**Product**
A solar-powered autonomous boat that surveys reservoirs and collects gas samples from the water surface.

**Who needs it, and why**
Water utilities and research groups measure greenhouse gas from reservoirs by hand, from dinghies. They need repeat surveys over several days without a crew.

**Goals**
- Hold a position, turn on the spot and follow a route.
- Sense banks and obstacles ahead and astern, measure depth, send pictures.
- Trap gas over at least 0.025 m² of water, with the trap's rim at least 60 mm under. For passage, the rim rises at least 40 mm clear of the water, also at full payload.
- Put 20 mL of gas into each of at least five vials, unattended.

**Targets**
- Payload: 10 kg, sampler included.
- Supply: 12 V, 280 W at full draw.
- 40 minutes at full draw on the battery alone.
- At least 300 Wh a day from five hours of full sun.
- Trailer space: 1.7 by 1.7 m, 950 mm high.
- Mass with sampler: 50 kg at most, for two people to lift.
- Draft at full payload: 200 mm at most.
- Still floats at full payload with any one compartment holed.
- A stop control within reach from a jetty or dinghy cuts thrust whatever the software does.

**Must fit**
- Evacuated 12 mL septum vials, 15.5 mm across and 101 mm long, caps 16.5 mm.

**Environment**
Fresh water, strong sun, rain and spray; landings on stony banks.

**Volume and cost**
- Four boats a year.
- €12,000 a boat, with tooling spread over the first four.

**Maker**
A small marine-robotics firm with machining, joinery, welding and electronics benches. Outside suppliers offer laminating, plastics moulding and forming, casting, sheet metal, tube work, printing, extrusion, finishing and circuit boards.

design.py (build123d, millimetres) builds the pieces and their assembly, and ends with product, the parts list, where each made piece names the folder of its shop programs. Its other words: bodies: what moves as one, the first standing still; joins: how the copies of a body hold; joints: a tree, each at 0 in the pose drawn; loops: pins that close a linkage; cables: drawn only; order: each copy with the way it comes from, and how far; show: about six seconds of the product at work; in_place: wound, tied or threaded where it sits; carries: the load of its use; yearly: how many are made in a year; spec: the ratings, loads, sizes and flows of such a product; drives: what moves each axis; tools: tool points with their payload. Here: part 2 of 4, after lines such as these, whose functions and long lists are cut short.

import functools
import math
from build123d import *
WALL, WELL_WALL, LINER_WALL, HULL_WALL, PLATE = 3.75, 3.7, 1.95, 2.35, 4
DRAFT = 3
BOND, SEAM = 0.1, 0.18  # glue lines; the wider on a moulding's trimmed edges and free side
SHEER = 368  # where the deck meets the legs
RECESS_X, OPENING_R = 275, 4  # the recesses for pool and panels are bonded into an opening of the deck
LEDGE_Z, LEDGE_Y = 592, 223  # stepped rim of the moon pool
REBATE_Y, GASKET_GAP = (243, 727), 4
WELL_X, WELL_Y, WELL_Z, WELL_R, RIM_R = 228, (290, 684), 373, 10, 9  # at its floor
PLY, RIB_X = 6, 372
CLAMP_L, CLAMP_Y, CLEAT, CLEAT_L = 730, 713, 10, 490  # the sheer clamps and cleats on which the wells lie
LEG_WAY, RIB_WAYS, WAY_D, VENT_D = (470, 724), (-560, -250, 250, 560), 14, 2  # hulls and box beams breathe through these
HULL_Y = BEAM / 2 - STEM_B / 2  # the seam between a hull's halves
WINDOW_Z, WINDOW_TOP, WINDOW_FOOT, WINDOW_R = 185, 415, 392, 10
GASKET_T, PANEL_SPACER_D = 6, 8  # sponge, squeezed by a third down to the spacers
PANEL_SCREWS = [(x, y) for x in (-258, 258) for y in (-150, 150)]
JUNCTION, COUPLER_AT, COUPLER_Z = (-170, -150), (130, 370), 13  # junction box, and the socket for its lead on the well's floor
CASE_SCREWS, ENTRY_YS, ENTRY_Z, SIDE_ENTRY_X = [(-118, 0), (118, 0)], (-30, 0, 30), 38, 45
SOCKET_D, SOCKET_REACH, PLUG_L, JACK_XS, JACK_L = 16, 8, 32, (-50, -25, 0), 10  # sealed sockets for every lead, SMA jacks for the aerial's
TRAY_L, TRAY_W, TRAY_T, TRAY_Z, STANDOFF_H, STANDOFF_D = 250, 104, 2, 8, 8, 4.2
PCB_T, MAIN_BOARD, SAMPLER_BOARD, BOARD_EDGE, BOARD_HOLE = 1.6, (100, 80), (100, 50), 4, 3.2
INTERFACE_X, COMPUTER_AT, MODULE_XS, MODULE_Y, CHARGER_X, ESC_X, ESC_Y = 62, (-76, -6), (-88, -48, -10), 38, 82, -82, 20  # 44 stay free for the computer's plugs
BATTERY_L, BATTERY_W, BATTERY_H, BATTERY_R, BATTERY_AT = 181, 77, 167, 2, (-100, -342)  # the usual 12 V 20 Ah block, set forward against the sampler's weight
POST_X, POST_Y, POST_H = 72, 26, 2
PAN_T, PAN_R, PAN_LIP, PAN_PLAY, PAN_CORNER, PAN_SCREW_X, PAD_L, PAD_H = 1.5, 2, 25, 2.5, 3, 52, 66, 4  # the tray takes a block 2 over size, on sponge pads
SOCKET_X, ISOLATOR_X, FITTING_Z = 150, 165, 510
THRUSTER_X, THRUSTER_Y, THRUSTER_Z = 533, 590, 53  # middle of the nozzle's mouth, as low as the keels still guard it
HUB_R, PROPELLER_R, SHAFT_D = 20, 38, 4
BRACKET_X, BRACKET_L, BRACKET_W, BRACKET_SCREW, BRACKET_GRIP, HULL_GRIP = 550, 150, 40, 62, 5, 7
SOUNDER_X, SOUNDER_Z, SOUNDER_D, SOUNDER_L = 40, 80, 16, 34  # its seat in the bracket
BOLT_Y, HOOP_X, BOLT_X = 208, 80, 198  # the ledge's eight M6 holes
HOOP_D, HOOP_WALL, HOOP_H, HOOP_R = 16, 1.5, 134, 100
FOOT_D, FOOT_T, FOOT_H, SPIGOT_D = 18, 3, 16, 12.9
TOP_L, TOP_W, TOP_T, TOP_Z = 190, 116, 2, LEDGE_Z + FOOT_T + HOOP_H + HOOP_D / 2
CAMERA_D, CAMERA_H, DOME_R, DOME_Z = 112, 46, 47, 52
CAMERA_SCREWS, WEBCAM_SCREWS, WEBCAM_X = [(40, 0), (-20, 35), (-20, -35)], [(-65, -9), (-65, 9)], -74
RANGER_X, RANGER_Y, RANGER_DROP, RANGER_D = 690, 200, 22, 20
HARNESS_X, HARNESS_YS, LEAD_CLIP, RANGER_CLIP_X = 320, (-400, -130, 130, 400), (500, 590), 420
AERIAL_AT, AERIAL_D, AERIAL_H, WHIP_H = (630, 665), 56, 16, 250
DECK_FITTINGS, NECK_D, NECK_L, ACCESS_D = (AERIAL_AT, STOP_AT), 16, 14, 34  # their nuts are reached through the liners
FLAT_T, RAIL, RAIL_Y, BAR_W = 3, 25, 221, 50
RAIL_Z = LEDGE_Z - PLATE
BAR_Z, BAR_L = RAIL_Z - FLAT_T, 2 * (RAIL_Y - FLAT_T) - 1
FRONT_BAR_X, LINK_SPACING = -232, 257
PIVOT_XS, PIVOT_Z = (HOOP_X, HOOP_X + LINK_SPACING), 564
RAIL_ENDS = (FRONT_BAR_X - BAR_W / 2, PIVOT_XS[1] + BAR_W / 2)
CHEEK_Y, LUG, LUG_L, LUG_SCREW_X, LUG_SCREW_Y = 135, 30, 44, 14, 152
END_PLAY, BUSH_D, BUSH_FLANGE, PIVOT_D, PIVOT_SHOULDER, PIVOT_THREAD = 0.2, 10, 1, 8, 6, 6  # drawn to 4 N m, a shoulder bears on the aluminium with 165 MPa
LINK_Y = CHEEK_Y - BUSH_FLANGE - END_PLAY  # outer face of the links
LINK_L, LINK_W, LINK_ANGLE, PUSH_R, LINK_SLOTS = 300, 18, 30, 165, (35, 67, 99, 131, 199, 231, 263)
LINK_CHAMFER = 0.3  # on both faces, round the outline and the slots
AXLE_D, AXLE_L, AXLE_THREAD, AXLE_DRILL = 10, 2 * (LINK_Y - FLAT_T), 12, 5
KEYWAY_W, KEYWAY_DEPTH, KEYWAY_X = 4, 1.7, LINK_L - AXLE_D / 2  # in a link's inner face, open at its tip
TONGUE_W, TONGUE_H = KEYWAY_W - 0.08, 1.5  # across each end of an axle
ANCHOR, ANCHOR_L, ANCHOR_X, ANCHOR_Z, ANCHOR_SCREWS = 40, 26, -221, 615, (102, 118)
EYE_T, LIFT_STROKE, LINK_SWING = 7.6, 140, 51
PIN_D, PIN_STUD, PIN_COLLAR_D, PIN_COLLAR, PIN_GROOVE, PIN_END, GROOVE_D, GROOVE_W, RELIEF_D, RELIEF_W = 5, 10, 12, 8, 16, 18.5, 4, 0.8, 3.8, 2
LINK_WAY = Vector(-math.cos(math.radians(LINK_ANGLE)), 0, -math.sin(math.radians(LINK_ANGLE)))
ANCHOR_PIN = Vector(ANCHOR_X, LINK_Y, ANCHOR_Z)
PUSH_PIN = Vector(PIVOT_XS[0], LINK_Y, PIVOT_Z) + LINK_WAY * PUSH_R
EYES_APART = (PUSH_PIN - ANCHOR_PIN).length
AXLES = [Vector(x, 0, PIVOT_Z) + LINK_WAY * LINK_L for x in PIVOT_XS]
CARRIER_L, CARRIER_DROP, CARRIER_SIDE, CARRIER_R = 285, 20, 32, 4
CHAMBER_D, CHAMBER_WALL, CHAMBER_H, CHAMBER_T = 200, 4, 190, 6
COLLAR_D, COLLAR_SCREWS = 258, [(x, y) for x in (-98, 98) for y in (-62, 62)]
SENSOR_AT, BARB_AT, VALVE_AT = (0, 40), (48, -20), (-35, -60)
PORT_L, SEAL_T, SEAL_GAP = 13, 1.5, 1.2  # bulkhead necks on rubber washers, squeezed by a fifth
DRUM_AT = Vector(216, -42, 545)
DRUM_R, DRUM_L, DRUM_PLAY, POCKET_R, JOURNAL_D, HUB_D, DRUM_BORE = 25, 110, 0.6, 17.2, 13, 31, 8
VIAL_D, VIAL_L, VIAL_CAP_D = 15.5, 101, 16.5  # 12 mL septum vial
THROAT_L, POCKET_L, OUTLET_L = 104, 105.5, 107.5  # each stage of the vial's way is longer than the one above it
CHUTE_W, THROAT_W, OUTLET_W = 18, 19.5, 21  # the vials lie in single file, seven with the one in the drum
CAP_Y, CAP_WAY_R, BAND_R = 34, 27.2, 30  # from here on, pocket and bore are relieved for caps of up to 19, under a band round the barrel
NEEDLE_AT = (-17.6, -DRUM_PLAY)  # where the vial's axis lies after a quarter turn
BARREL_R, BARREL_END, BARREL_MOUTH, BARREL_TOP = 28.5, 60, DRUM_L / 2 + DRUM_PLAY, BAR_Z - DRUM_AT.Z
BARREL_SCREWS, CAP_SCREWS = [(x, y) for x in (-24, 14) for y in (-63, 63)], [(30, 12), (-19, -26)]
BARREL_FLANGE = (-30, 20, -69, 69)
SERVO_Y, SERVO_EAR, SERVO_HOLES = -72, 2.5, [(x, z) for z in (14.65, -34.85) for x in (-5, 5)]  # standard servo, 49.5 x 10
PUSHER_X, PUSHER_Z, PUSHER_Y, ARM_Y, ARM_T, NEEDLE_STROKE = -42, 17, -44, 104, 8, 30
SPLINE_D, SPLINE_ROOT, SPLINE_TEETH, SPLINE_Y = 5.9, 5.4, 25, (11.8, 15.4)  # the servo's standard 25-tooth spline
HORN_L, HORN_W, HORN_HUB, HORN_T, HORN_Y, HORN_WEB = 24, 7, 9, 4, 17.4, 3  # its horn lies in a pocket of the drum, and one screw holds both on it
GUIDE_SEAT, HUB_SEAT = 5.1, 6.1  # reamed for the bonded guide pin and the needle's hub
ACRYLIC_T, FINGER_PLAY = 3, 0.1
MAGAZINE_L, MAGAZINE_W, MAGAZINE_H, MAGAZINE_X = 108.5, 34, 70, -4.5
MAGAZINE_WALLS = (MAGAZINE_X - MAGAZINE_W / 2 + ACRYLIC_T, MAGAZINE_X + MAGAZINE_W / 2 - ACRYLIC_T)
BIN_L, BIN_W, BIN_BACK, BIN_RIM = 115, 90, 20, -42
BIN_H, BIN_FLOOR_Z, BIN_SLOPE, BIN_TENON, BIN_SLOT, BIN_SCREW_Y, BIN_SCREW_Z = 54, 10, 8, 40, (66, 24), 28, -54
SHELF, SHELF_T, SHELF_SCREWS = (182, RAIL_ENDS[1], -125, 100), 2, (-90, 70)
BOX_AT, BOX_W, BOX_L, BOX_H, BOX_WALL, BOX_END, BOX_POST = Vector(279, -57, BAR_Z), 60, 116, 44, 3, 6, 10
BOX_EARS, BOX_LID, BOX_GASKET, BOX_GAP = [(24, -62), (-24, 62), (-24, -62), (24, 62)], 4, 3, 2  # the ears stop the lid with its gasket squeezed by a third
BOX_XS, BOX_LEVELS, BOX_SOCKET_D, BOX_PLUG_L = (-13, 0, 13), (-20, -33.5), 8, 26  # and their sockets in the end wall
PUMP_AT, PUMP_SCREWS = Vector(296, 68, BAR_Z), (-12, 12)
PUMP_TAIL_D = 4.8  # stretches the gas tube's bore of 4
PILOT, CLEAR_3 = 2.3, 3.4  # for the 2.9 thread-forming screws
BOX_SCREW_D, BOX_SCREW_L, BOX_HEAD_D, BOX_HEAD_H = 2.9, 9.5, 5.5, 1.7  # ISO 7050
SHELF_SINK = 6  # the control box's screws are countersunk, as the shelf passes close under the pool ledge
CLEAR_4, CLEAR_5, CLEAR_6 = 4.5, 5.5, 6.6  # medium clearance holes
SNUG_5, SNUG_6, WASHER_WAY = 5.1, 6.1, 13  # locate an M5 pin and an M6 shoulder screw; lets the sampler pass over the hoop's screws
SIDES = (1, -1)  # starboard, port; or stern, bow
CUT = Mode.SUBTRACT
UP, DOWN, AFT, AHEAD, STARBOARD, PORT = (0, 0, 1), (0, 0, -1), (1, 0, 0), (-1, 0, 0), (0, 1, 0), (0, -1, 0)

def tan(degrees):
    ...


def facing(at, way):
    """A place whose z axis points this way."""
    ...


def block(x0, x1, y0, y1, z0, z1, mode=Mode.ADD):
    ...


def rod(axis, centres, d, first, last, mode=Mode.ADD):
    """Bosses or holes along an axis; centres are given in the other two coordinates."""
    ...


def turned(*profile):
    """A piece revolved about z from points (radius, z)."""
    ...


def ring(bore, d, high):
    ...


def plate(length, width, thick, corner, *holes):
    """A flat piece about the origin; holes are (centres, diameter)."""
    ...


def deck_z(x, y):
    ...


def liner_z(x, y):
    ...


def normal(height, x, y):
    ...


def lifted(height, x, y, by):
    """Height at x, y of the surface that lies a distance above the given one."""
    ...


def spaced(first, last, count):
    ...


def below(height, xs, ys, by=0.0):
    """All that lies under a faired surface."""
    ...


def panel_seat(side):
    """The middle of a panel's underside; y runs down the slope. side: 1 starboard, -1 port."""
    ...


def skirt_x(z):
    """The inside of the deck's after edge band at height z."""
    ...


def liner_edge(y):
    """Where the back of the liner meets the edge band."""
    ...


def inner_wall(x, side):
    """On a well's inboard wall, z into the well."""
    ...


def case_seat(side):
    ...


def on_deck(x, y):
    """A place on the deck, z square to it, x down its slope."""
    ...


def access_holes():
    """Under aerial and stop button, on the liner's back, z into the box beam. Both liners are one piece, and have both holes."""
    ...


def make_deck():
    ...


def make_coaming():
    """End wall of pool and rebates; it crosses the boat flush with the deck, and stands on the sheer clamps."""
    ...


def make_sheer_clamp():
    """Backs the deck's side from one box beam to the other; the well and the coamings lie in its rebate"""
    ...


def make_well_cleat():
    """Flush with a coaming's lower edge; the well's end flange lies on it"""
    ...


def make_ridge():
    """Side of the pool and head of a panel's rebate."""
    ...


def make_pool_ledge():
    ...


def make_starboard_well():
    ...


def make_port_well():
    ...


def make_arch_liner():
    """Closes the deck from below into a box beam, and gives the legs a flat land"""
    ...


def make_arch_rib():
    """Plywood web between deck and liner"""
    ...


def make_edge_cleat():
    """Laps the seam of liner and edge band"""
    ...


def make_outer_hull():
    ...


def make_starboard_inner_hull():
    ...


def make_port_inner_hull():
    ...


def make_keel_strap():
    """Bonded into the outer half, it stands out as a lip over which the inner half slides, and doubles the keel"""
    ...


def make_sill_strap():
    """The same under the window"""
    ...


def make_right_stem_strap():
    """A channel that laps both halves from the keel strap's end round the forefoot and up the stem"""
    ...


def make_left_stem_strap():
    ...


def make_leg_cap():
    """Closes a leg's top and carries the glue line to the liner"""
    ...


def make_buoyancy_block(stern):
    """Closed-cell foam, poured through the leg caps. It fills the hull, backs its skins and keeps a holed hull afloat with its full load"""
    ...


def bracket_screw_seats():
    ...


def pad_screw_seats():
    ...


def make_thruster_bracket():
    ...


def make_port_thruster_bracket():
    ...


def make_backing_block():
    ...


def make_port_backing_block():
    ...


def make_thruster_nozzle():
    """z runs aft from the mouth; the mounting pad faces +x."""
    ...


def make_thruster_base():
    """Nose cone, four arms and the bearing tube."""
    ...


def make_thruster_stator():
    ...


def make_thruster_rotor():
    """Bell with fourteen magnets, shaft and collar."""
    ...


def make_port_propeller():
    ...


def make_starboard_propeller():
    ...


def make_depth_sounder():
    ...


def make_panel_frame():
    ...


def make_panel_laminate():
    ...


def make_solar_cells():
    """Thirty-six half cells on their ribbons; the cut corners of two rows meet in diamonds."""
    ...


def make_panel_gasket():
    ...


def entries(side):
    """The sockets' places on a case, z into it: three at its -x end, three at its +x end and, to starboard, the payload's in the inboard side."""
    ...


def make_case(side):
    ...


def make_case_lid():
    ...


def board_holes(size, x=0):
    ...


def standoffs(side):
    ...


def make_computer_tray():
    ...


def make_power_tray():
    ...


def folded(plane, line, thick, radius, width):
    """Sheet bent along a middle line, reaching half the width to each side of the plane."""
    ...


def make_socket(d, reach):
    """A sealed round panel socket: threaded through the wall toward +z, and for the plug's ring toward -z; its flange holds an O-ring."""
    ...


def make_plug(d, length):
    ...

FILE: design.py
def make_panel_socket():
    """An in-line socket in its self-adhesive saddle."""
    socket = make_socket(SOCKET_D, PLUG_L)
    with BuildPart() as coupler:
        add(socket)
        block(0, COUPLER_Z - BOND, -5, 5, 4, 26)
        block(COUPLER_Z - 2, COUPLER_Z - BOND, -14, 14, 2, 28)
    return coupler.part


def make_grommet(d, wall, bore):
    r = d / 2
    return turned((bore / 2, 2), (r + 3, 2), (r + 3, 0), (r, 0), (r, -wall), (r + 3, -wall), (r + 3, -wall - 2), (r - 2, -wall - 2), (r - 2, 1), (bore / 2, 1.2))


def make_cable_clip():
    """Self-adhesive; cables are pushed in under the open end of its tongue, and pass along y."""
    with BuildPart() as clip:
        block(-15, 15, -8, 8, 0, 2)
        block(-14, 14, -3, 3, 2, 13)
        block(-12.5, 12.5, -3, 3, 2, 11.5, CUT)
        block(12, 14, -3, 3, 2, 4.5, CUT)
    return clip.part


def overhead(height, x, y, by):
    """A place on the underside of deck or liner, z pointing down from it, x aft."""
    n = normal(height, x, y)
    return Plane(origin=Vector(x, y, height(x, y)) - n * by, x_dir=Vector(STARBOARD).cross(n), z_dir=-n).location


def ranger_mount(side):
    """A lug bonded under the liner that holds a ranger level"""
    liner = below(lambda x, y: liner_z(RANGER_X + x, side * RANGER_Y + y) - liner_z(RANGER_X, RANGER_Y) + RANGER_DROP, spaced(-30, 30, 5), spaced(-30, 30, 5), -BOND)
    with BuildPart() as mount:
        rod("x", [(0, 0)], RANGER_D + 6, -12, 12)
        block(-12, 12, -RANGER_D / 2 - 3, RANGER_D / 2 + 3, 0, 2 * RANGER_DROP)
        add(liner, mode=Mode.INTERSECT)
        rod("x", [(0, 0)], RANGER_D + 0.2, -12, 12, CUT)
        chamfer([e for e in mount.edges().filter_by(GeomType.CIRCLE) if e.radius < RANGER_D / 2 + 1], 0.5)
    return mount.part


def make_right_ranger_mount():
    return ranger_mount(1)


def make_left_ranger_mount():
    return ranger_mount(-1)


def make_ranger():
    r = RANGER_D / 2
    return turned((0, -26), (r, -26), (r, 0), (r + 2, 0), (r + 1.5, 3), (r - 2, 3), (r - 2, 2), (0, 2))


def make_aerial():
    """Its base holds the GPS patch and the wireless LAN element; the whip is set upright on its knuckle."""
    r, neck = AERIAL_D / 2, NECK_D / 2
    base = turned((0, -NECK_L), (neck, -NECK_L), (neck, 0), (r, 0), (r - 1, AERIAL_H), (0, AERIAL_H))
    whip = turned((0, -4), (6, -4), (6, 12), (4, 16), (4, 50), (2.5, 60), (2, WHIP_H), (0, WHIP_H))
    with BuildPart() as aerial:
        add(base)
        fillet(aerial.edges().filter_by(GeomType.CIRCLE).sort_by(Axis.Z)[-1], 6)
        add(Pos(0, 0, AERIAL_H) * Rot(0, -normal(deck_z, *AERIAL_AT).get_angle(Vector(UP)), 0) * whip)
    return aerial.part


def make_stop_button():
    """Latching mushroom head; its sealed contact lies inside the M16 neck"""
    neck = NECK_D / 2
    return turned((0, -26), (neck - 1, -26), (neck - 1, -NECK_L), (neck, -NECK_L), (neck, 0), (12, 0), (12, 5), (7, 6), (7, 11), (15, 13), (15, 18), (10, 21), (0, 22))


# ================================================================ Hoop and cameras
def make_hoop_tube():
    with BuildPart() as tube:
        with BuildLine(Plane.YZ):
            FilletPolyline((-BOLT_Y, 0), (-BOLT_Y, HOOP_H), (BOLT_Y, HOOP_H), (BOLT_Y, 0), radius=HOOP_R)
        with BuildSketch(Plane((0, -BOLT_Y, 0))):
            Circle(HOOP_D / 2)
            Circle(HOOP_D / 2 - HOOP_WALL, mode=CUT)
        sweep()
    return tube.part


def make_hoop_foot():
    """A flanged plug, tapped M6."""
    r = SPIGOT_D / 2
    return turned((3, 0), (FOOT_D / 2, 0), (FOOT_D / 2, FOOT_T), (r, FOOT_T), (r, FOOT_H - 1), (r - 1, FOOT_H), (3, FOOT_H))


def make_hoop_plate():
    return plate(TOP_L, TOP_W, TOP_T, 10, (CAMERA_SCREWS, CLEAR_4), (WEBCAM_SCREWS, CLEAR_3), ([(25, 25), (-58, 42)], 21))


def make_camera_base():
    r = CAMERA_D / 2
    shell = turned((0, 0), (r, 0), (r, CAMERA_H - 6), (r - 1.5, CAMERA_H - 2), (r - 5, CAMERA_H), (DOME_R - 3, CAMERA_H), (DOME_R - 3, 22), (6, 22), (6, 15), (9, 15), (9, 12), (0, 12))
    with BuildPart() as base:
        add(shell)
        rod("z", CAMERA_SCREWS, 4, 0, 10, CUT)
    return base.part


def make_camera_dome():
    with BuildPart() as dome:
        for r, mode in ((DOME_R, Mode.ADD), (DOME_R - 2, CUT)):
            with BuildSketch(Plane.XZ):
                with BuildLine():
                    Polyline((0, DOME_Z + r), (0, CAMERA_H), (r, CAMERA_H), (r, DOME_Z))
                    CenterArc((0, DOME_Z), r, 0, 90)
                make_face()
            revolve(axis=Axis.Z, mode=mode)
    return dome.part


def make_camera_yoke():
    """The turntable, captive in the base, with the cheeks of the tilt axis"""
    table = turned((0, 12.05), (8.9, 12.05), (8.9, 14.95), (5.95, 14.95), (5.95, 23), (32, 23), (32, 26), (0, 26))
    with BuildPart() as yoke:
        add(table)
        for side in SIDES:
            block(-8, 8, side * 16.1, side * 22, 26, DOME_Z + 8)
        rod("y", [(0, DOME_Z)], 6, -22, 22, CUT)
    return yoke.part


def make_camera_head():
    with BuildPart() as head:
        rod("y", [(0, 0)], 40, -16, 16)
        rod("y", [(0, 0)], 5.9, -22, 22)
        rod("x", [(0, 0)], 20, -36, 0)
        rod("x", [(0, 0)], 14, -36, -34, CUT)
    return head.part


def make_usb_camera():
    with BuildPart() as camera:
        block(WEBCAM_X - 12, WEBCAM_X + 14, -14, 14, 0, 18)
        fillet(camera.edges().filter_by(Axis.X).group_by(Axis.Z)[-1], 5)
        rod("x", [(0, 10)], 12, WEBCAM_X - 18, WEBCAM_X)
        rod("z", WEBCAM_SCREWS, 3, 0, 6, CUT)
    return camera.part


# ================================================================ Gas sampler: frame and lift
def angle_bar(leg, first, last, flange_holes, web_holes=()):
    """Equal angle along x with its heel on the axis: the flange runs toward +y, the web toward +z. Holes are (x, distance from the heel, diameter)."""
    with BuildPart() as bar:
        block(first, last, 0, leg, 0, FLAT_T)
        block(first, last, 0, FLAT_T, 0, leg)
        for x, y, d in flange_holes:
            rod("z", [(x, y)], d, 0, FLAT_T, CUT)
        for x, z, d in web_holes:
            rod("y", [(x, z)], d, 0, FLAT_T, CUT)
    return bar.part


def rail_sizes(side):
    return (RAIL, *sorted(side * x for x in RAIL_ENDS), [(end * x, RAIL_Y - BOLT_Y, d) for end in SIDES for x, d in ((BOLT_X, CLEAR_6), (HOOP_X, WASHER_WAY))], [])


LUG_SIZES = (LUG, -LUG_L / 2, LUG_L / 2, [(i * LUG_SCREW_X, LUG_SCREW_Y - CHEEK_Y, CLEAR_4) for i in SIDES], [(0, BAR_Z - FLAT_T - PIVOT_Z, SNUG_6)])
ANCHOR_SIZES = (ANCHOR, -ANCHOR_L / 2, ANCHOR_L / 2, [(0, LINK_Y - y, CLEAR_4) for y in ANCHOR_SCREWS], [(0, ANCHOR_Z - BAR_Z, SNUG_5)])
LUG_SCREWS = [(i * LUG_SCREW_X, side * LUG_SCREW_Y) for side in SIDES for i in SIDES]
FRONT_BAR_HOLES = [([(ANCHOR_X - FRONT_BAR_X, y) for y in ANCHOR_SCREWS], CLEAR_4)]
CROSSBAR_HOLES = [(LUG_SCREWS, CLEAR_4), ([(0, BOLT_Y), (0, -BOLT_Y)], WASHER_WAY)]
REAR_BAR_HOLES = [(LUG_SCREWS + [(0, y) for y in SHELF_SCREWS], CLEAR_4)]


def make_starboard_rail():
    return angle_bar(*rail_sizes(1))


def make_port_rail():
    return angle_bar(*rail_sizes(-1))


def make_front_bar():
    return plate(BAR_W, BAR_L, FLAT_T, 0, *FRONT_BAR_HOLES)


def make_crossbar():
    return plate(BAR_W, BAR_L, FLAT_T, 0, *CROSSBAR_HOLES)


def make_rear_bar():
    return plate(BAR_W, BAR_L, FLAT_T, 0, *REAR_BAR_HOLES)


def make_pivot_lug():
    return angle_bar(*LUG_SIZES)


def make_actuator_anchor():
    return angle_bar(*ANCHOR_SIZES)


def link(slotted):
    """From the bush at the origin along x to the axle, whose tongue slides into the keyway."""
    with BuildPart() as strip:
        with BuildSketch():
            with Locations((LINK_L / 2, 0)):
                SlotCenterToCenter(LINK_L, LINK_W)
            if slotted:
                with Locations(*[(x, 0) for x in LINK_SLOTS]):
                    SlotOverall(22, 5, mode=CUT)
        extrude(amount=FLAT_T)
        chamfer(strip.faces().filter_by(Axis.Z).edges(), LINK_CHAMFER)
        rod("z", [(0, 0)], BUSH_D, 0, FLAT_T, CUT)
        rod("z", [(LINK_L, 0)], SNUG_6, 0, FLAT_T, CUT)
        with BuildSketch(Plane.XY.offset(FLAT_T)):
            with Locations((KEYWAY_X + LINK_W / 2, 0)):
                SlotCenterToCenter(LINK_W, KEYWAY_W)
        extrude(amount=-KEYWAY_DEPTH, mode=CUT)
        if slotted:
            rod("z", [(PUSH_R, 0)], SNUG_5, 0, FLAT_T, CUT)
    return strip.part


def make_front_link():
    return link(True)


def make_rear_link():
    return link(False)


def make_axle():
    """Keyed to a pair of links by its tongues, so that the starboard one lifts the port one; tapped M6 at both ends."""
    with BuildPart() as axle:
        Cylinder(AXLE_D / 2, AXLE_L + 2 * TONGUE_H)
        chamfer(axle.edges().filter_by(GeomType.CIRCLE), 0.5)
        for end in SIDES:
            seat, tip = end * AXLE_L / 2, end * (AXLE_L / 2 + TONGUE_H)
            for side in SIDES:
                block(-AXLE_D, AXLE_D, side * TONGUE_W / 2, side * AXLE_D, seat, tip, CUT)
            rod("z", [(0, 0)], SNUG_6, seat, tip, CUT)
            rod("z", [(0, 0)], PIVOT_THREAD, end * AXLE_L / 2, end * (AXLE_L / 2 - AXLE_THREAD), CUT)
            rod("z", [(0, 0)], AXLE_DRILL, end * AXLE_L / 2, end * (AXLE_L / 2 - AXLE_THREAD - 3), CUT)
            with Locations(facing((0, 0, end * (AXLE_L / 2 - AXLE_THREAD - 3)), (0, 0, -end))):
                Cone(AXLE_DRILL / 2, 0, AXLE_DRILL / 2 * tan(31), align=(Align.CENTER, Align.CENTER, Align.MIN), mode=CUT)
    return axle.part


def make_eye_pin():
    """Its M5 stud draws the collar tight, so that only the short journal under the actuator's eye bends"""
    r, collar, groove, relief = PIN_D / 2, PIN_COLLAR_D / 2, GROOVE_D / 2, RELIEF_D / 2
    return turned((0, -PIN_STUD), (r - 0.5, -PIN_STUD), (r, 0.5 - PIN_STUD), (r, -RELIEF_W), (relief, -RELIEF_W), (relief, 0), (collar, 0), (collar, PIN_COLLAR), (r, PIN_COLLAR),
                  (r, PIN_GROOVE), (groove, PIN_GROOVE), (groove, PIN_GROOVE + GROOVE_W), (r, PIN_GROOVE + GROOVE_W), (r, PIN_END - 0.5), (r - 0.5, PIN_END), (0, PIN_END))


def make_lift_motor():
    """The actuator lies along x from its rear eye."""
    with BuildPart() as motor:
        block(9, 68, -9, 9, -10, 16)
        fillet(motor.edges().filter_by(Axis.X), 4)
        rod("y", [(0, 0)], 11, -EYE_T / 2, EYE_T / 2)
        block(0, 9, -EYE_T / 2, EYE_T / 2, -5.5, 5.5)
        rod("y", [(0, 0)], 5.05, -5, 5, CUT)
        rod("x", [(0, 0)], 9.1, EYES_APART - LIFT_STROKE - 32, 68, CUT)
    return motor.part


def make_lift_tube():
    with BuildPart() as tube:
        block(68, EYES_APART - 12, -7, 7, -7, 7)
        fillet(tube.edges().filter_by(Axis.X), 2)
        rod("x", [(0, 0)], 9.1, 68, EYES_APART, CUT)
    return tube.part


def make_lift_rod():
    with BuildPart() as ram:
        rod("x", [(0, 0)], 9, EYES_APART - LIFT_STROKE - 32, EYES_APART - 8)
        block(EYES_APART - 8, EYES_APART, -3, 3, -3, 3)
        rod("y", [(EYES_APART, 0)], 11, -EYE_T / 2, EYE_T / 2)
        rod("y", [(EYES_APART, 0)], 5.05, -5, 5, CUT)
    return ram.part


# ================================================================ Gas sampler: chamber
def carrier_line():
    y, z = CHEEK_Y + FLAT_T / 2, -FLAT_T / 2
    return [(-y, CARRIER_SIDE), (-y, z), (y, z), (y, CARRIER_SIDE)]


def make_carrier():
    channel = folded(Plane.YZ, carrier_line(), FLAT_T, CARRIER_R, CARRIER_L)
    with BuildPart() as carrier:
        add(channel)
        rod("z", [(0, 0)], CHAMBER_D + 1, -FLAT_T, 0, CUT)
        rod("z", COLLAR_SCREWS, CLEAR_4, -FLAT_T, 0, CUT)
        rod("y", [(i * LINK_SPACING / 2, CARRIER_DROP) for i in SIDES], BUSH_D, -RAIL_Y, RAIL_Y, CUT)
    return carrier.part


def make_chamber_wall():
    return ring(CHAMBER_D - 2 * CHAMBER_WALL, CHAMBER_D, CHAMBER_H)


def make_chamber_collar():
    with BuildPart() as collar:
        rod("z", [(0, 0)], COLLAR_D, 0, CHAMBER_T)
        rod("z", [(0, 0)], CHAMBER_D + 2 * BOND, 0, CHAMBER_T, CUT)
        rod("z", COLLAR_SCREWS, CLEAR_4, 0, CHAMBER_T, CUT)
    return collar.part


CHAMBER_PORTS = [(SENSOR_AT, 16), (BARB_AT, 12), (VALVE_AT, 12)]  # place and neck


def make_chamber_top():
    with BuildPart() as top:
        rod("z", [(0, 0)], CHAMBER_D, 0, CHAMBER_T)
        for at, d in CHAMBER_PORTS:
            rod("z", [at], d + 0.5, 0, CHAMBER_T, CUT)
    return top.part


def make_methane_sensor():
    return turned((0, -8), (6, -8), (6, -PORT_L), (8, -PORT_L), (8, 0), (15, 0), (15, 3), (11, 5), (11, 20), (4, 22), (0, 22))


def make_hose_barb():
    return turned((1.2, -PORT_L), (6, -PORT_L), (6, 0), (12, 0), (12, 2), (4, 4), (4, 7), (2, 7), (2, 13), (2.5, 13), (1.8, 18), (1.2, 18))


def make_purge_valve():
    with BuildPart() as valve:
        rod("z", [(0, 0)], 12, -PORT_L, 0)
        block(-14, 14, -14, 14, 0, 18)
        rod("z", [(0, 0)], 27, 18, 46)
        rod("x", [(0, 9)], 11, -24, 0)
        rod("z", [(0, 0)], 7, -PORT_L, 13, CUT)
        rod("x", [(0, 9)], 6, -24, 0, CUT)
    return valve.part


# ================================================================ Gas sampler: vial unit
def make_shelf():
    """Carries vial unit, control box and pump ahead of the rear bar; its origin lies over the drum."""
    x0, x1, y0, y1 = SHELF
    local = lambda x, y: (x - DRUM_AT.X, y - DRUM_AT.Y)
    with BuildPart() as shelf:
        with BuildSketch():
            with Locations(local((x0 + x1) / 2, (y0 + y1) / 2)):
                RectangleRounded(x1 - x0, y1 - y0, 6)
            with Locations((MAGAZINE_X, 0)):
                RectangleRounded(MAGAZINE_W - 2 * ACRYLIC_T + 0.5, THROAT_L - 0.5, 0.5, mode=CUT)
        extrude(amount=SHELF_T)
        rod("z", BARREL_SCREWS + [local(PUMP_AT.X, PUMP_AT.Y + y) for y in PUMP_SCREWS], CLEAR_3, 0, SHELF_T, CUT)
        rod("z", [local(PIVOT_XS[1], y) for y in SHELF_SCREWS], CLEAR_4, 0, SHELF_T, CUT)
        with Locations(*[(*local(BOX_AT.X + x, BOX_AT.Y + y), SHELF_T) for x, y in BOX_EARS[:2]]):
            CounterSinkHole(CLEAR_3 / 2, SHELF_SINK / 2, counter_sink_angle=90)
    return shelf.part


def make_vial_housing():
    with BuildPart() as housing:
        rod("y", [(0, 0)], 2 * BARREL_R, -BARREL_END, BARREL_MOUTH)
        rod("y", [(0, 0)], 2 * BAND_R, CAP_Y - 3, BARREL_MOUTH)
        block(-MAGAZINE_W / 2, MAGAZINE_W / 2, -BARREL_END, BARREL_MOUTH, 0, BARREL_TOP)
        block(*BARREL_FLANGE, BARREL_TOP - 3, BARREL_TOP)
        rod("z", BARREL_SCREWS, 8, BARREL_TOP - 11, BARREL_TOP)
        rod("y", CAP_SCREWS, 9, BARREL_MOUTH - 12, BARREL_MOUTH)
        block(BIN_BACK, BIN_BACK + 8, -BIN_SCREW_Y - 8, BIN_SCREW_Y + 8, BIN_SCREW_Z - 20, 0)  # apron for the bin
        block(-10, 10, -BARREL_END, -BARREL_MOUTH, SERVO_HOLES[-1][1], 0)
        for (_, z), high in zip(SERVO_HOLES[::2], (11, 4)):
            block(-10, 10, SERVO_Y + SERVO_EAR, -BARREL_MOUTH, z - 4, z + high)  # servo posts
        block(PUSHER_X - 6, -15, 30, 38, PUSHER_Z - 10, PUSHER_Z + 10)  # fork round the actuator's tube
        block(PUSHER_X - 6, PUSHER_X + 6.2, 30, 38, PUSHER_Z - 6.2, PUSHER_Z + 6.2, CUT)
        rod("x", [(PUSHER_Y, PUSHER_Z)], 9, PUSHER_X + 3, -15)
        rod("y", [(0, 0)], 2 * (DRUM_R + DRUM_PLAY), -BARREL_MOUTH, BARREL_MOUTH, CUT)
        with BuildSketch():  # relief for the vial's cap, with lead-ins for the drum
            Polygon((0, CAP_Y - 2), (CAP_WAY_R - 2, CAP_Y - 2), (CAP_WAY_R, CAP_Y), (CAP_WAY_R, BARREL_MOUTH - 0.6), (CAP_WAY_R + 0.6, BARREL_MOUTH), (0, BARREL_MOUTH), align=None)
        revolve(axis=Axis.Y, mode=CUT)
        rod("y", [(0, 0)], HUB_D, -BARREL_END - DRUM_PLAY, 0, CUT)
        block(-THROAT_W / 2, THROAT_W / 2, -THROAT_L / 2, THROAT_L / 2, 0, BARREL_TOP, CUT)
        block(-OUTLET_W / 2, OUTLET_W / 2, -OUTLET_L / 2, OUTLET_L / 2, -BAND_R - 1, 0, CUT)
        with BuildSketch(Plane.XZ.offset(-CAP_Y)):  # a tongue narrows the magazine to single file; the gap at its end shows where the caps go
            back, face, top = MAGAZINE_WALLS[0] + 0.3, MAGAZINE_WALLS[1] - CHUTE_W, BARREL_TOP + MAGAZINE_H - 2
            Polygon((back, BARREL_TOP), (-THROAT_W / 2, BARREL_TOP), (face, BARREL_TOP + SHELF_T), (face, top - 12), (back + 1, top), (back, top), align=None)
        extrude(amount=CAP_Y + VIAL_L / 2)
        rod("z", BARREL_SCREWS, PILOT, BARREL_TOP - 11, BARREL_TOP, CUT)
        rod("y", CAP_SCREWS, PILOT, BARREL_MOUTH - 12, BARREL_MOUTH, CUT)
        rod("y", SERVO_HOLES, PILOT, SERVO_Y, SERVO_Y + 11, CUT)
        rod("x", [(PUSHER_Y, PUSHER_Z)], PILOT, PUSHER_X, PUSHER_X + 13, CUT)
        rod("x", [(i * BIN_SCREW_Y, BIN_SCREW_Z) for i in SIDES], PILOT, BIN_BACK, BIN_BACK + 8, CUT)
    return housing.part


def make_housing_cap():
    """Holds the drum's second journal, the guide pin and the needle's guide."""
    with BuildPart() as cap:
        rod("y", [(0, 0)], 2 * BAND_R, BARREL_MOUTH, BARREL_END)
        rod("y", CAP_SCREWS, 12, BARREL_MOUTH, BARREL_END)
        rod("y", [(0, 0)], JOURNAL_D + 6, BARREL_END, BARREL_END + 12)
        rod("y", [NEEDLE_AT], 8, BARREL_END, BARREL_END + 6)
        rod("y", [(0, 0)], JOURNAL_D, BARREL_MOUTH, BARREL_END, CUT)
        rod("y", [(0, 0)], GUIDE_SEAT, BARREL_END, BARREL_END + 12, CUT)
        rod("y", [NEEDLE_AT], 1.6, BARREL_MOUTH, BARREL_END + 6, CUT)
        rod("y", CAP_SCREWS, CLEAR_3, BARREL_MOUTH, BARREL_END, CUT)
    return cap.part


def make_vial_drum():
    """Takes one vial at the top, shows it to the needle after a quarter turn, and drops it after a half"""
    end, seat = POCKET_L / 2, SERVO_Y + HORN_Y
    with BuildPart() as drum:
        rod("y", [(0, 0)], 2 * DRUM_R, -DRUM_L / 2, DRUM_L / 2)
        rod("y", [(0, 0)], HUB_D - DRUM_PLAY, -BARREL_END, 0)
        rod("y", [(0, 0)], JOURNAL_D - DRUM_PLAY, 0, BARREL_END - 0.5)
        chamfer([e for e in drum.edges().filter_by(GeomType.CIRCLE) if e.radius > HUB_D / 2 or abs(e.center().Y) > DRUM_L / 2 + 1], 0.5)
        for first, wide, lift in ((-end, VIAL_D + 2 * DRUM_PLAY, DRUM_PLAY), (CAP_Y, THROAT_W, 0)):  # the pocket, and its relief for the cap
            with BuildSketch(Plane.XZ.offset(-end)):
                with Locations((0, POCKET_R + lift + 10)):
                    SlotCenterToCenter(20, wide, rotation=90)
            extrude(amount=end - first, mode=CUT)
        for way, wide in ((-1, VIAL_D + 2 * DRUM_PLAY), (1, THROAT_W)):  # lead-ins at its ends
            with BuildSketch(Plane.YZ):
                Polygon((way * end, DRUM_R - 5), (way * (end + 1), DRUM_R), (way * end, DRUM_R), align=None)
            extrude(amount=wide / 2, both=True, mode=CUT)
        rod("y", [(0, POCKET_R)], 8, 0, DRUM_L, CUT)
        rod("y", [(-15, -2), (15, -2), (0, -15)], 14, seat + 2 * HORN_WEB, DRUM_L, CUT)
        with BuildSketch(Plane.XZ.offset(-seat)):
            SlotOverall(HORN_L + 0.4, HORN_W + 0.2)
            Circle(HORN_HUB / 2 + 0.2)
        extrude(amount=HORN_Y, mode=CUT)
        rod("y", [(0, 0)], DRUM_BORE, seat + HORN_WEB, BARREL_END, CUT)  # the way to the horn's screw
        rod("y", [(0, 0)], CLEAR_3, seat, 0, CUT)
    return drum.part


def make_vial():
    r, h = VIAL_D / 2, VIAL_L / 2
    return turned((0, -h), (r - 2, -h), (r, 2 - h), (r, h - 14), (r - 1.5, h - 12), (VIAL_CAP_D / 2, h - 11), (VIAL_CAP_D / 2, h), (2, h), (2, h - 3), (r - 2.5, h - 3), (r - 2.5, h - 13), (r - 1, h - 16), (r - 1, 2 - h), (0, 2 - h))


def make_servo_case():
    """Ears on y = 0, the output along +y."""
    with BuildPart() as case:
        block(-10, 10, -26.7, 10, -30.3, 10.1)
        block(-10, 10, 0, SERVO_EAR, -37.4, 17.2)
        rod("y", [(0, 0)], 13, 10, 11.6)
        rod("y", [(0, 0)], 6, 6, 11.6, CUT)
        rod("y", SERVO_HOLES, CLEAR_3, 0, SERVO_EAR, CUT)
    return case.part


def spline():
    """The section of the servo's spline."""
    return [Vector((SPLINE_ROOT if k % 2 else SPLINE_D) / 2, 0).rotate(Axis.Z, 180 * k / SPLINE_TEETH) for k in range(2 * SPLINE_TEETH)]


def make_servo_output():
    with BuildPart() as output:
        rod("y", [(0, 0)], SPLINE_D, 6.05, SPLINE_Y[0])
        with BuildSketch(Plane.XZ.offset(-SPLINE_Y[1])):
            Polygon(*spline(), align=None)
        extrude(amount=SPLINE_Y[1] - SPLINE_Y[0])
        rod("y", [(0, 0)], 3, SPLINE_Y[1] - 7, SPLINE_Y[1], CUT)
    return output.part


def make_servo_horn():
    with BuildPart() as horn:
        with BuildSketch(Plane.XZ.offset(-HORN_Y)):
            SlotOverall(HORN_L, HORN_W)
        extrude(amount=HORN_T)
        rod("y", [(0, 0)], HORN_HUB, SPLINE_Y[0] + 0.2, HORN_Y)
        with BuildSketch(Plane.XZ.offset(-SPLINE_Y[1])):
            Polygon(*spline(), align=None)
        extrude(amount=HORN_T, mode=CUT)
        rod("y", [(0, 0)], CLEAR_3, 0, HORN_Y, CUT)
    return horn.part


def make_needle_motor():
    """The actuator lies along y from its rear eye."""
    with BuildPart() as motor:
        block(-7.5, 7.5, 6, 43, -9, 9)
        fillet(motor.edges().filter_by(Axis.Y), 2)
        block(-3, 3, -4.5, 6, -4.5, 4.5)
        rod("x", [(0, 0)], CLEAR_3, -3, 3, CUT)
    return motor.part


def make_needle_tube():
    with BuildPart() as tube:
        block(-6, 6, 43, 100, -6, 6)
        fillet(tube.edges().filter_by(Axis.Y), 1.5)
        rod("y", [(0, 0)], 9.1, 43, 100, CUT)
    return tube.part

def make_needle_rod():
    tip = ARM_Y - PUSHER_Y
    with BuildPart() as ram:
        rod("y", [(0, 0)], 9, 43 + NEEDLE_STROKE, tip)
        rod("y", [(0, 0)], 4, tip - 10, tip, CUT)
    return ram.part


def make_needle_arm():
    with BuildPart() as arm:
        with BuildSketch(Plane.XZ) as outline:
            Polygon((8, -8), (8, 8), (PUSHER_X + 4, PUSHER_Z + 7), (PUSHER_X - 7, PUSHER_Z + 7), (PUSHER_X - 7, PUSHER_Z - 5), (NEEDLE_AT[0] - 5, -8), align=None)
            fillet(outline.vertices(), 5)
        extrude(amount=ARM_T, dir=STARBOARD)
        rod("y", [(0, 0)], 11, 0, 3 * ARM_T)
        rod("y", [(0, 0)], 5.4, 0, 3 * ARM_T, CUT)
        rod("y", [NEEDLE_AT], HUB_SEAT, 0, ARM_T, CUT)
        rod("y", [(PUSHER_X, PUSHER_Z)], 4.5, 0, ARM_T, CUT)
    return arm.part


def make_needle():
    """The collar of its M6 hub bears on the arm at z = 0; the hose goes on behind the nut."""
    return turned((0.25, -46), (0.4, -44), (0.4, -6), (2, -6), (4, -2), (4, 0), (3, 0), (3, 16), (2.2, 16), (2.2, 24), (1.2, 24), (1.2, 0), (0.25, -2))


def finger_panel(length, high, fingers, first, holes=()):
    """A box wall with every other finger cut from both ends, beginning with the first (0) or the second (1)."""
    step = high / fingers
    with BuildPart() as panel:
        block(-length / 2, length / 2, 0, high, 0, ACRYLIC_T)
        for k in range(first, fingers, 2):
            for end in SIDES:
                block(end * length / 2, end * (length / 2 - ACRYLIC_T), k * step - FINGER_PLAY, (k + 1) * step + FINGER_PLAY, 0, ACRYLIC_T, CUT)
        if holes:
            rod("z", holes, CLEAR_3, 0, ACRYLIC_T, CUT)
    return panel.part


def make_magazine_side():
    return finger_panel(MAGAZINE_L, MAGAZINE_H, 5, 1)


def make_magazine_end():
    return finger_panel(MAGAZINE_W, MAGAZINE_H, 5, 0)


def make_magazine_flange():
    with BuildPart() as flange:
        block(*BARREL_FLANGE, 0, ACRYLIC_T)
        fillet(flange.edges().filter_by(Axis.Z), 5)
        block(MAGAZINE_X - MAGAZINE_W / 2 - BOND, MAGAZINE_X + MAGAZINE_W / 2 + BOND, -MAGAZINE_L / 2 - BOND, MAGAZINE_L / 2 + BOND, 0, ACRYLIC_T, CUT)
        rod("z", BARREL_SCREWS, CLEAR_3, 0, ACRYLIC_T, CUT)
    return flange.part


def make_bin_side():
    return finger_panel(BIN_L, BIN_H, 7, 1, [(i * BIN_SCREW_Y, BIN_H + BIN_SCREW_Z - BIN_RIM) for i in SIDES])


def make_bin_end():
    """Its mortise holds the floor, which slopes away from the drum's outlet"""
    wall = finger_panel(BIN_W, BIN_H, 7, 0)
    with BuildPart() as end:
        add(wall)
        with Locations(Pos(0, BIN_FLOOR_Z) * Rot(0, 0, BIN_SLOPE) * Pos(0, ACRYLIC_T / 2)):
            Box(BIN_TENON + 2 * FINGER_PLAY, ACRYLIC_T + 2 * FINGER_PLAY, 2 * ACRYLIC_T, mode=CUT)
    return end.part


def make_bin_floor():
    """The slot drains it, and lets a finger lift the vials out"""
    with BuildPart() as floor:
        with BuildSketch():
            Rectangle(BIN_W - 2 * ACRYLIC_T - 1, BIN_L - 2 * ACRYLIC_T)
            Rectangle(BIN_TENON, BIN_L)
            RectangleRounded(*BIN_SLOT, 6, mode=CUT)
        extrude(amount=ACRYLIC_T)
    return floor.part


def box_posts():
    return [(y, x) for x, y in board_holes(SAMPLER_BOARD)]


def box_outline():
    with BuildSketch() as outline:
        RectangleRounded(BOX_W, BOX_L, 2)
        with Locations(*BOX_EARS):
            Circle(4)
        with Locations(*[(x, math.copysign(BOX_L / 2, y)) for x, y in BOX_EARS]):
            Rectangle(8, 8)
    return outline.sketch


def make_control_box():
    """Hangs under the shelf, open downward; six sealed sockets pass its end wall"""
    outline = box_outline()
    with BuildPart() as box:
        extrude(outline, amount=-BOX_H)
        rod("z", BOX_EARS, 7, -BOX_H - BOX_GAP, -BOX_H)
        with BuildSketch(Plane.XY.offset(-BOX_WALL)):
            RectangleRounded(BOX_W - 2 * BOX_WALL, BOX_L - 2 * BOX_END, 1.5)
        extrude(amount=-BOX_H, mode=CUT)
        rod("z", box_posts(), 7, -BOX_POST, -BOX_WALL)
        rod("z", box_posts(), PILOT, -BOX_POST, -1.4, CUT)
        rod("z", BOX_EARS[:2], PILOT, -10, 0, CUT)
        rod("z", BOX_EARS, PILOT, -BOX_H - BOX_GAP, 10 - BOX_H, CUT)
        rod("y", [(x, z) for x in BOX_XS for z in BOX_LEVELS], BOX_SOCKET_D + 0.4, BOX_L / 2 - BOX_END, BOX_L / 2, CUT)
    return box.part


def make_control_gasket():
    with BuildPart() as gasket:
        with BuildSketch():
            RectangleRounded(BOX_W, BOX_L, 2)
            RectangleRounded(BOX_W - 2 * BOX_WALL, BOX_L - 2 * BOX_END, 1.5, mode=CUT)
        extrude(amount=BOX_GASKET)
    return gasket.part


def make_control_lid():
    """Its lip keeps the gasket in place and stiffens the long sides."""
    outline, across, along = box_outline(), BOX_W - 2 * BOX_WALL - 0.6, BOX_L - 2 * BOX_END - 0.6
    with BuildPart() as lid:
        extrude(outline, amount=-BOX_LID)
        with BuildSketch():
            RectangleRounded(across, along, 1.5)
            Rectangle(across - 2 * BOX_WALL, along - 2 * BOX_WALL, mode=CUT)
        extrude(amount=BOX_GAP + 3)
        rod("z", BOX_EARS, CLEAR_3, -BOX_LID, 0, CUT)
    return lid.part


def make_gas_pump():
    with BuildPart() as pump:
        block(-13, 13, -18, 18, -22, 0)
        rod("z", [(0, 0)], 24, -50, -22)
        rod("y", [(-6, -14), (6, -14)], PUMP_TAIL_D, 18, 26)
        rod("y", [(-6, -14), (6, -14)], 2.4, 0, 26, CUT)
        rod("z", [(0, 0)], 18, -18, -12, CUT)
        rod("z", [(0, y) for y in PUMP_SCREWS], 3, -8, 0, CUT)
    return pump.part


# ================================================================ Standard parts
def make_screw(d, length, head, high, drive, point=0.0):
    """Button or pan head. drive: the hexagon socket across flats, or 0 for a cross recess."""
    with BuildPart() as screw:
        with BuildSketch(Plane.XZ):
            with BuildLine():
                Polyline((0.22 * head, high), (0, high), (0, -length), ((0.1 if point else 0.4) * d, -length), (d / 2, (point or 0.1 * d) - length), (d / 2, 0), (head / 2, 0), (head / 2, high / 4))
                SagittaArc((head / 2, high / 4), (0.22 * head, high), -high / 7)
            make_face()
        revolve(axis=Axis.Z)
        with BuildSketch(Plane.XY.offset(high)):
            if drive:
                RegularPolygon(drive / 2, 6, major_radius=False)
            else:
                Rectangle(d, d / 4)
                Rectangle(d / 4, d)
        extrude(amount=-0.6 * high, mode=CUT)
    return screw.part


def button(d, length):
    return make_screw(d, length, *{3: (5.7, 1.65, 2), 4: (7.6, 2.2, 2.5), 5: (9.5, 2.75, 3), 6: (10.5, 3.3, 4)}[d])


def tapping(d, length):
    return make_screw(d, length, 1.9 * d, 0.83 * d, 0, point=0.8 * d)


def make_box_screw():
    """Countersunk tapping screw with a cross recess; the top of its head lies on z = 0."""
    d, rim, tip = BOX_SCREW_D, BOX_HEAD_D / 2, -BOX_SCREW_L
    with BuildPart() as screw:
        with BuildSketch(Plane.XZ):
            Polygon((0, 0), (0, tip), (0.1 * d, tip), (d / 2, tip + 0.8 * d), (d / 2, -BOX_HEAD_H), (rim, rim - d / 2 - BOX_HEAD_H), (rim, 0), align=None)
        revolve(axis=Axis.Z)
        with BuildSketch():
            Rectangle(d, d / 4)
            Rectangle(d / 4, d)
        extrude(amount=-0.6 * BOX_HEAD_H, mode=CUT)
    return screw.part


def make_nut(d, flats, high, collar=0.0):
    with BuildPart() as nut:
        with BuildSketch():
            RegularPolygon(flats / 2, 6, major_radius=False)
        extrude(amount=high)
        if collar:
            rod("z", [(0, 0)], 0.9 * flats, high, high + collar)
        rod("z", [(0, 0)], d, 0, high + collar, CUT)
    return nut.part


def make_shoulder_screw(d, length, thread, reach):
    """The shoulder seats on z = 0."""
    with BuildPart() as screw:
        rod("z", [(0, 0)], thread, -reach, 0)
        rod("z", [(0, 0)], d - 0.04, 0, length)
        rod("z", [(0, 0)], d + 5, length, length + 5.5)
        with BuildSketch(Plane.XY.offset(length + 5.5)):
            RegularPolygon(d / 4, 6, major_radius=False)
        extrude(amount=-3.3, mode=CUT)
    return screw.part


def make_e_clip():
    with BuildPart() as clip:
        with BuildSketch():
            Circle(4.5)
            Circle(GROOVE_D / 2, mode=CUT)
            Rectangle(5, 3.3, align=(Align.MIN, Align.CENTER), mode=CUT)
        extrude(amount=0.7)
    return clip.part


def make_bush(bore, d, length, flange, thick):
    """The flange stands on z = 0."""
    return turned((bore / 2, thick), (flange / 2, thick), (flange / 2, 0), (d / 2, 0), (d / 2, thick - length + 0.3), (d / 2 - 0.3, thick - length), (bore / 2, thick - length))


def make_thumb_screw(d, length):
    """High collar, knurled head."""
    blank = turned((0, -length), (0.4 * d, -length), (d / 2, 0.1 * d - length), (d / 2, 0), (6, 0), (6, 2), (5, 3), (5, 13), (10, 13), (10, 18), (0, 18))
    with BuildPart() as screw:
        add(blank)
        with Locations((0, 0, 15.5)):
            with PolarLocations(10.5, 12):
                Cylinder(1.5, 5, mode=CUT)
    return screw.part


# ================================================================ Places
OVER = Rot(180, 0, 0)
HALF_TURNS = [Location(), Rot(0, 0, 180)]
INNER_HULLS = [turn * Pos(0, HULL_Y, 0) * Rot(90, 0, 0) for turn in HALF_TURNS]
KEEL, SILL = Plane((0, 0, 0), x_dir=AHEAD, z_dir=STARBOARD).location, Plane((0, WINDOW_Z, 0), x_dir=AFT, z_dir=PORT).location  # in an inner hull
CLEAT_Z = lifted(liner_z, liner_edge(0)[0] - PLY, 0, LINER_WALL + 3 * BOND)
BRACKETS = [Pos(BRACKET_X, side * HULL_Y, THRUSTER_Z) * Rot(90 * side, 0, 0) for side in SIDES]
THRUSTERS = [Plane((THRUSTER_X, side * THRUSTER_Y, THRUSTER_Z), x_dir=(0, side, 0), z_dir=AFT).location for side in SIDES]
SOUNDER = BRACKETS[0] * facing((SOUNDER_X, -SOUNDER_L / 2, SOUNDER_Z), STARBOARD)
PANELS, CASES = [panel_seat(side) for side in SIDES], [case_seat(side) for side in SIDES]
PANEL_BOLTS = [panel * Pos(*at) * OVER for panel in PANELS for at in PANEL_SCREWS]
CASE_BOLTS = [case * Pos(*at, -WELL_WALL) * OVER for case in CASES for at in CASE_SCREWS]
TRAYS = [case * Pos(0, 0, TRAY_Z) for case in CASES]
STANDOFFS = [tray * Pos(*at) for side, tray in zip(SIDES, TRAYS) for at in standoffs(side)]
ENTRIES = [case * entry for side, case in zip(SIDES, CASES) for entry in entries(side)]
COUPLERS = [Plane((COUPLER_AT[0], side * COUPLER_AT[1], WELL_Z + COUPLER_Z), x_dir=DOWN, z_dir=AFT).location for side in SIDES]
COMPUTER = TRAYS[0] * Pos(*COMPUTER_AT, STANDOFF_H) * Rot(0, 0, -90)
MODULES = [TRAYS[0] * Pos(x, MODULE_Y, TRAY_T) * Rot(0, 0, 180) for x in MODULE_XS]  # radio, GPS, compass
PAN = Pos(*BATTERY_AT, WELL_Z)
PAN_SCREWS = [PAN * Pos(i * PAN_SCREW_X, 0, PAN_T) for i in SIDES]
BATTERY = PAN * Pos(0, 0, PAN_T + PAD_H)
STRAP_NUTS = [screw * Pos(0, 0, -PAN_T - WELL_WALL) * OVER for screw in PAN_SCREWS]
POSTS = [BATTERY * Pos(i * POST_X, POST_Y, BATTERY_H + POST_H) * Rot(0, 0, 45 * (i - 1)) for i in SIDES]  # plus, minus
SOCKET, ISOLATOR = inner_wall(SOCKET_X, 1) * Pos(0, 0, -WELL_WALL), inner_wall(ISOLATOR_X, -1)
RANGERS = {side: [turn * Pos(RANGER_X, side * RANGER_Y, liner_z(RANGER_X, RANGER_Y) - RANGER_DROP) for turn in HALF_TURNS] for side in SIDES}
DECK_CLIPS = {end: [overhead(deck_z, end * HARNESS_X, y, WALL + SEAM) for y in HARNESS_YS] for end in SIDES}
LEAD_CLIPS = [overhead(liner_z, LEAD_CLIP[0], side * LEAD_CLIP[1], BOND) * Rot(0, 0, 90) for side in SIDES]
RANGER_CLIPS = [overhead(liner_z, end * RANGER_CLIP_X, RANGER_Y, BOND) * Rot(0, 0, 90) for end in SIDES]
STOP_CLIP = overhead(liner_z, -LEAD_CLIP[0], LEAD_CLIP[1], BOND) * Rot(0, 0, 90)
AERIAL, STOP = (on_deck(*fitting) for fitting in DECK_FITTINGS)
ACCESS = [turn * hole for turn in HALF_TURNS for hole in access_holes()]  # the aerial's first, the stop button's last
HOOP_FEET = [Pos(i * HOOP_X, side * BOLT_Y, LEDGE_Z) for i in (-1, 1) for side in SIDES]
CAMERA = Pos(0, 0, TOP_Z + TOP_T)
PAYLOAD_BOLTS = [Pos(i * BOLT_X, side * BOLT_Y, LEDGE_Z) for i in SIDES for side in SIDES]
FRAME_SCREWS = [Pos(x + dx, y, BAR_Z) for x in PIVOT_XS for dx, y in LUG_SCREWS] + [Pos(ANCHOR_X, y, BAR_Z + FLAT_T) for y in ANCHOR_SCREWS]
SHELF_BOLTS = [Pos(PIVOT_XS[1], y, BAR_Z + SHELF_T) for y in SHELF_SCREWS]
LINKS = [[Plane((x, side * LINK_Y, PIVOT_Z), x_dir=LINK_WAY, z_dir=(0, -side, 0)).location for side in SIDES] for x in PIVOT_XS]
TOP_PIVOTS = [facing((x, side * CHEEK_Y, PIVOT_Z), (0, -side, 0)) for x in PIVOT_XS for side in SIDES]
PIVOTS = TOP_PIVOTS + [facing(axle + (0, side * LINK_Y, 0), (0, side, 0)) for axle in AXLES for side in SIDES]
EYES = [Plane(pin, x_dir=DOWN, z_dir=STARBOARD).location for pin in (ANCHOR_PIN, PUSH_PIN)]
LIFT_WAY = (PUSH_PIN - ANCHOR_PIN).normalized()
LIFT = Plane(ANCHOR_PIN + (0, (PIN_COLLAR + PIN_GROOVE) / 2, 0), x_dir=LIFT_WAY, z_dir=LIFT_WAY.cross(Vector(STARBOARD))).location
CARRIER = Pos((AXLES[0] + AXLES[1]) / 2 - (0, 0, CARRIER_DROP))
CHAMBER_TOP = CARRIER * Pos(0, 0, 2 * CHAMBER_T)
FITTINGS = CHAMBER_TOP * Pos(0, 0, SEAL_GAP)
UNIT, SHELF_TOP = Pos(DRUM_AT), Pos(DRUM_AT.X, DRUM_AT.Y, BAR_Z + SHELF_T)
SERVO, PUSHER, ARM = UNIT * Pos(0, SERVO_Y, 0), UNIT * Pos(PUSHER_X, PUSHER_Y, PUSHER_Z), UNIT * Pos(0, ARM_Y, 0)
MAGAZINE, NEEDLE = SHELF_TOP * Pos(MAGAZINE_X, 0), ARM * facing((NEEDLE_AT[0], 0, NEEDLE_AT[1]), STARBOARD)
BIN, BOX = UNIT * Pos(BIN_BACK - BIN_W / 2, 0, BIN_RIM - BIN_H), Pos(BOX_AT)
BOX_SOCKETS = [BOX * facing((x, BOX_L / 2, z), PORT) for z in BOX_LEVELS for x in BOX_XS]
SMALL_SCREWS = [
    *[SERVO * facing((x, 0, z), PORT) for x, z in SERVO_HOLES],
    *[UNIT * facing((BIN_BACK - ACRYLIC_T, i * BIN_SCREW_Y, BIN_SCREW_Z), AHEAD) for i in SIDES],
    *[BOX * Pos(x, y, -BOX_POST - PCB_T) * OVER for x, y in box_posts()],
]
BOX_SCREWS = [BOX * Pos(x, y, SHELF_T + BOX_HEAD_H - (SHELF_SINK - BOX_SCREW_D) / 2) for x, y in BOX_EARS[:2]]
LONG_SCREWS = [
    *[UNIT * facing((x, BARREL_END, z), STARBOARD) for x, z in CAP_SCREWS],
    PUSHER * facing((-3, 0, 0), AHEAD),
    *[SHELF_TOP * Pos(x, y, ACRYLIC_T) for x, y in BARREL_SCREWS],
    *[BOX * Pos(x, y, -BOX_H - BOX_GAP - BOX_LID) * OVER for x, y in BOX_EARS],
]


def box_wall(base, angle, out):
    """An upright acrylic panel whose outside lies this far from the box's middle."""
    return base * Rot(0, 0, angle) * Plane.YZ.offset(out - ACRYLIC_T).location


def at(places, piece):
    return [place * piece for place in places]


if __name__ == "__main__":
    assembly = Compound(children=[
        Location() * make_deck(),  # Deck-1
        *at([t * Pos(0, CLAMP_Y, SHEER) for t in HALF_TURNS], make_sheer_clamp()),  # Sheer clamp
        *at([t * Plane.YZ.offset(RECESS_X).location for t in HALF_TURNS], make_coaming()),  # Coaming
        *at([p * Pos(i * (RECESS_X - BOND - CLEAT / 2), 0, -GASKET_GAP - WELL_WALL - BOND - CLEAT / 2) for p in PANELS for i in SIDES], make_well_cleat()),  # Well cleat
        *at([t * Pos(0, REBATE_Y[0], LEDGE_Z) * Rot(90, 0, 0) for t in HALF_TURNS], make_ridge()),  # Ridge
        Pos(0, 0, RAIL_Z) * make_pool_ledge(),  # Pool ledge-1
        HALF_TURNS[0] * make_starboard_well(),  # Starboard well-1
        HALF_TURNS[1] * make_port_well(),  # Port well-1
        *at(HALF_TURNS, make_arch_liner()),  # Arch liner
        *at([t * Plane.YZ.offset(RIB_X).location for t in HALF_TURNS], make_arch_rib()),  # Arch rib
        *at([t * Pos(skirt_x(CLEAT_Z) - SEAM, 0, CLEAT_Z) * Rot(0, -DRAFT, 0) * Plane.YZ.offset(-PLY).location for t in HALF_TURNS], make_edge_cleat()),  # Edge cleat
        INNER_HULLS[0] * make_starboard_inner_hull(),  # Starboard inner hull-1
        INNER_HULLS[1] * make_port_inner_hull(),  # Port inner hull-1
        *at([h * Rot(0, 180, 0) for h in INNER_HULLS], make_outer_hull()),  # Outer hull
        *at([h * KEEL for h in INNER_HULLS], make_keel_strap()),  # Keel strap
        *at([h * SILL for h in INNER_HULLS], make_sill_strap()),  # Sill strap
        *at(INNER_HULLS, make_right_stem_strap()),  # Right stem strap
        *at(INNER_HULLS, make_left_stem_strap()),  # Left stem strap
        *at([t * Pos(0, HULL_Y, SHEER - SEAM - PLY / 2) * Rot(0, a, 0) * Pos(LEG_WAY[0], 0, 0) for t in HALF_TURNS for a in (0, 180)], make_leg_cap()),  # Leg cap
        INNER_HULLS[0] * make_buoyancy_block(1),  # Buoyancy block-1
        INNER_HULLS[1] * make_buoyancy_block(-1),  # Port buoyancy block-1
        SOUNDER * make_depth_sounder(),  # Depth sounder-1

        BRACKETS[0] * make_backing_block(),  # Backing block-1
        BRACKETS[1] * make_port_backing_block(),  # Port backing block-1
        BRACKETS[0] * make_thruster_bracket(),  # Thruster bracket-1
        BRACKETS[1] * make_port_thruster_bracket(),  # Port thruster bracket-1
        *at([b * Pos(*seat) for b in BRACKETS for seat in bracket_screw_seats()], tapping(4.2, 25)),  # Hull screw
        *at([b * Pos(*seat) * OVER for b in BRACKETS for seat in pad_screw_seats()], button(3, 10)),  # Thruster screw
        *at(THRUSTERS, make_thruster_nozzle()),  # Thruster nozzle
        *at(THRUSTERS, make_thruster_base()),  # Thruster base
        *at(THRUSTERS, make_thruster_stator()),  # Thruster stator
        *at([t * seat for t in THRUSTERS for seat in (Pos(0, 0, 19), Pos(0, 0, -2.5) * OVER)], make_bush(SHAFT_D, 5.5, 4, 9, 0.9)),  # Thruster bush
        *at(THRUSTERS, make_thruster_rotor()),  # Thruster rotor
        THRUSTERS[0] * make_starboard_propeller(),  # Starboard propeller-1
        THRUSTERS[1] * make_port_propeller(),  # Port propeller-1

        *at([p * Pos(0, 0, -GASKET_GAP) for p in PANELS], make_panel_gasket()),  # Panel gasket
        *at(PANELS, make_panel_frame()),  # Panel frame
        *at(PANELS, make_panel_laminate()),  # Panel laminate
        *at(PANELS, make_solar_cells()),  # Solar cells
        *at(PANEL_BOLTS, ring(5.3, PANEL_SPACER_D, GASKET_GAP)),  # Panel spacer
        *at([b * Pos(0, 0, GASKET_GAP + WELL_WALL) for b in PANEL_BOLTS], make_thumb_screw(5, 16)),  # Panel screw
        *at(COUPLERS, make_panel_socket()),  # Panel socket
        *at(COUPLERS, make_plug(SOCKET_D, PLUG_L)),  # Panel plug

        CASES[0] * make_case(1),  # Computer case-1
        CASES[1] * make_case(-1),  # Case-1
        *at(CASES, make_case_lid()),  # Case lid
        *at(ENTRIES, make_socket(SOCKET_D, SOCKET_REACH)),  # Case socket
        *at(ENTRIES, make_plug(SOCKET_D, PLUG_L)),  # Case plug
        TRAYS[0] * make_computer_tray(),  # Computer tray-1
        TRAYS[1] * make_power_tray(),  # Power tray-1
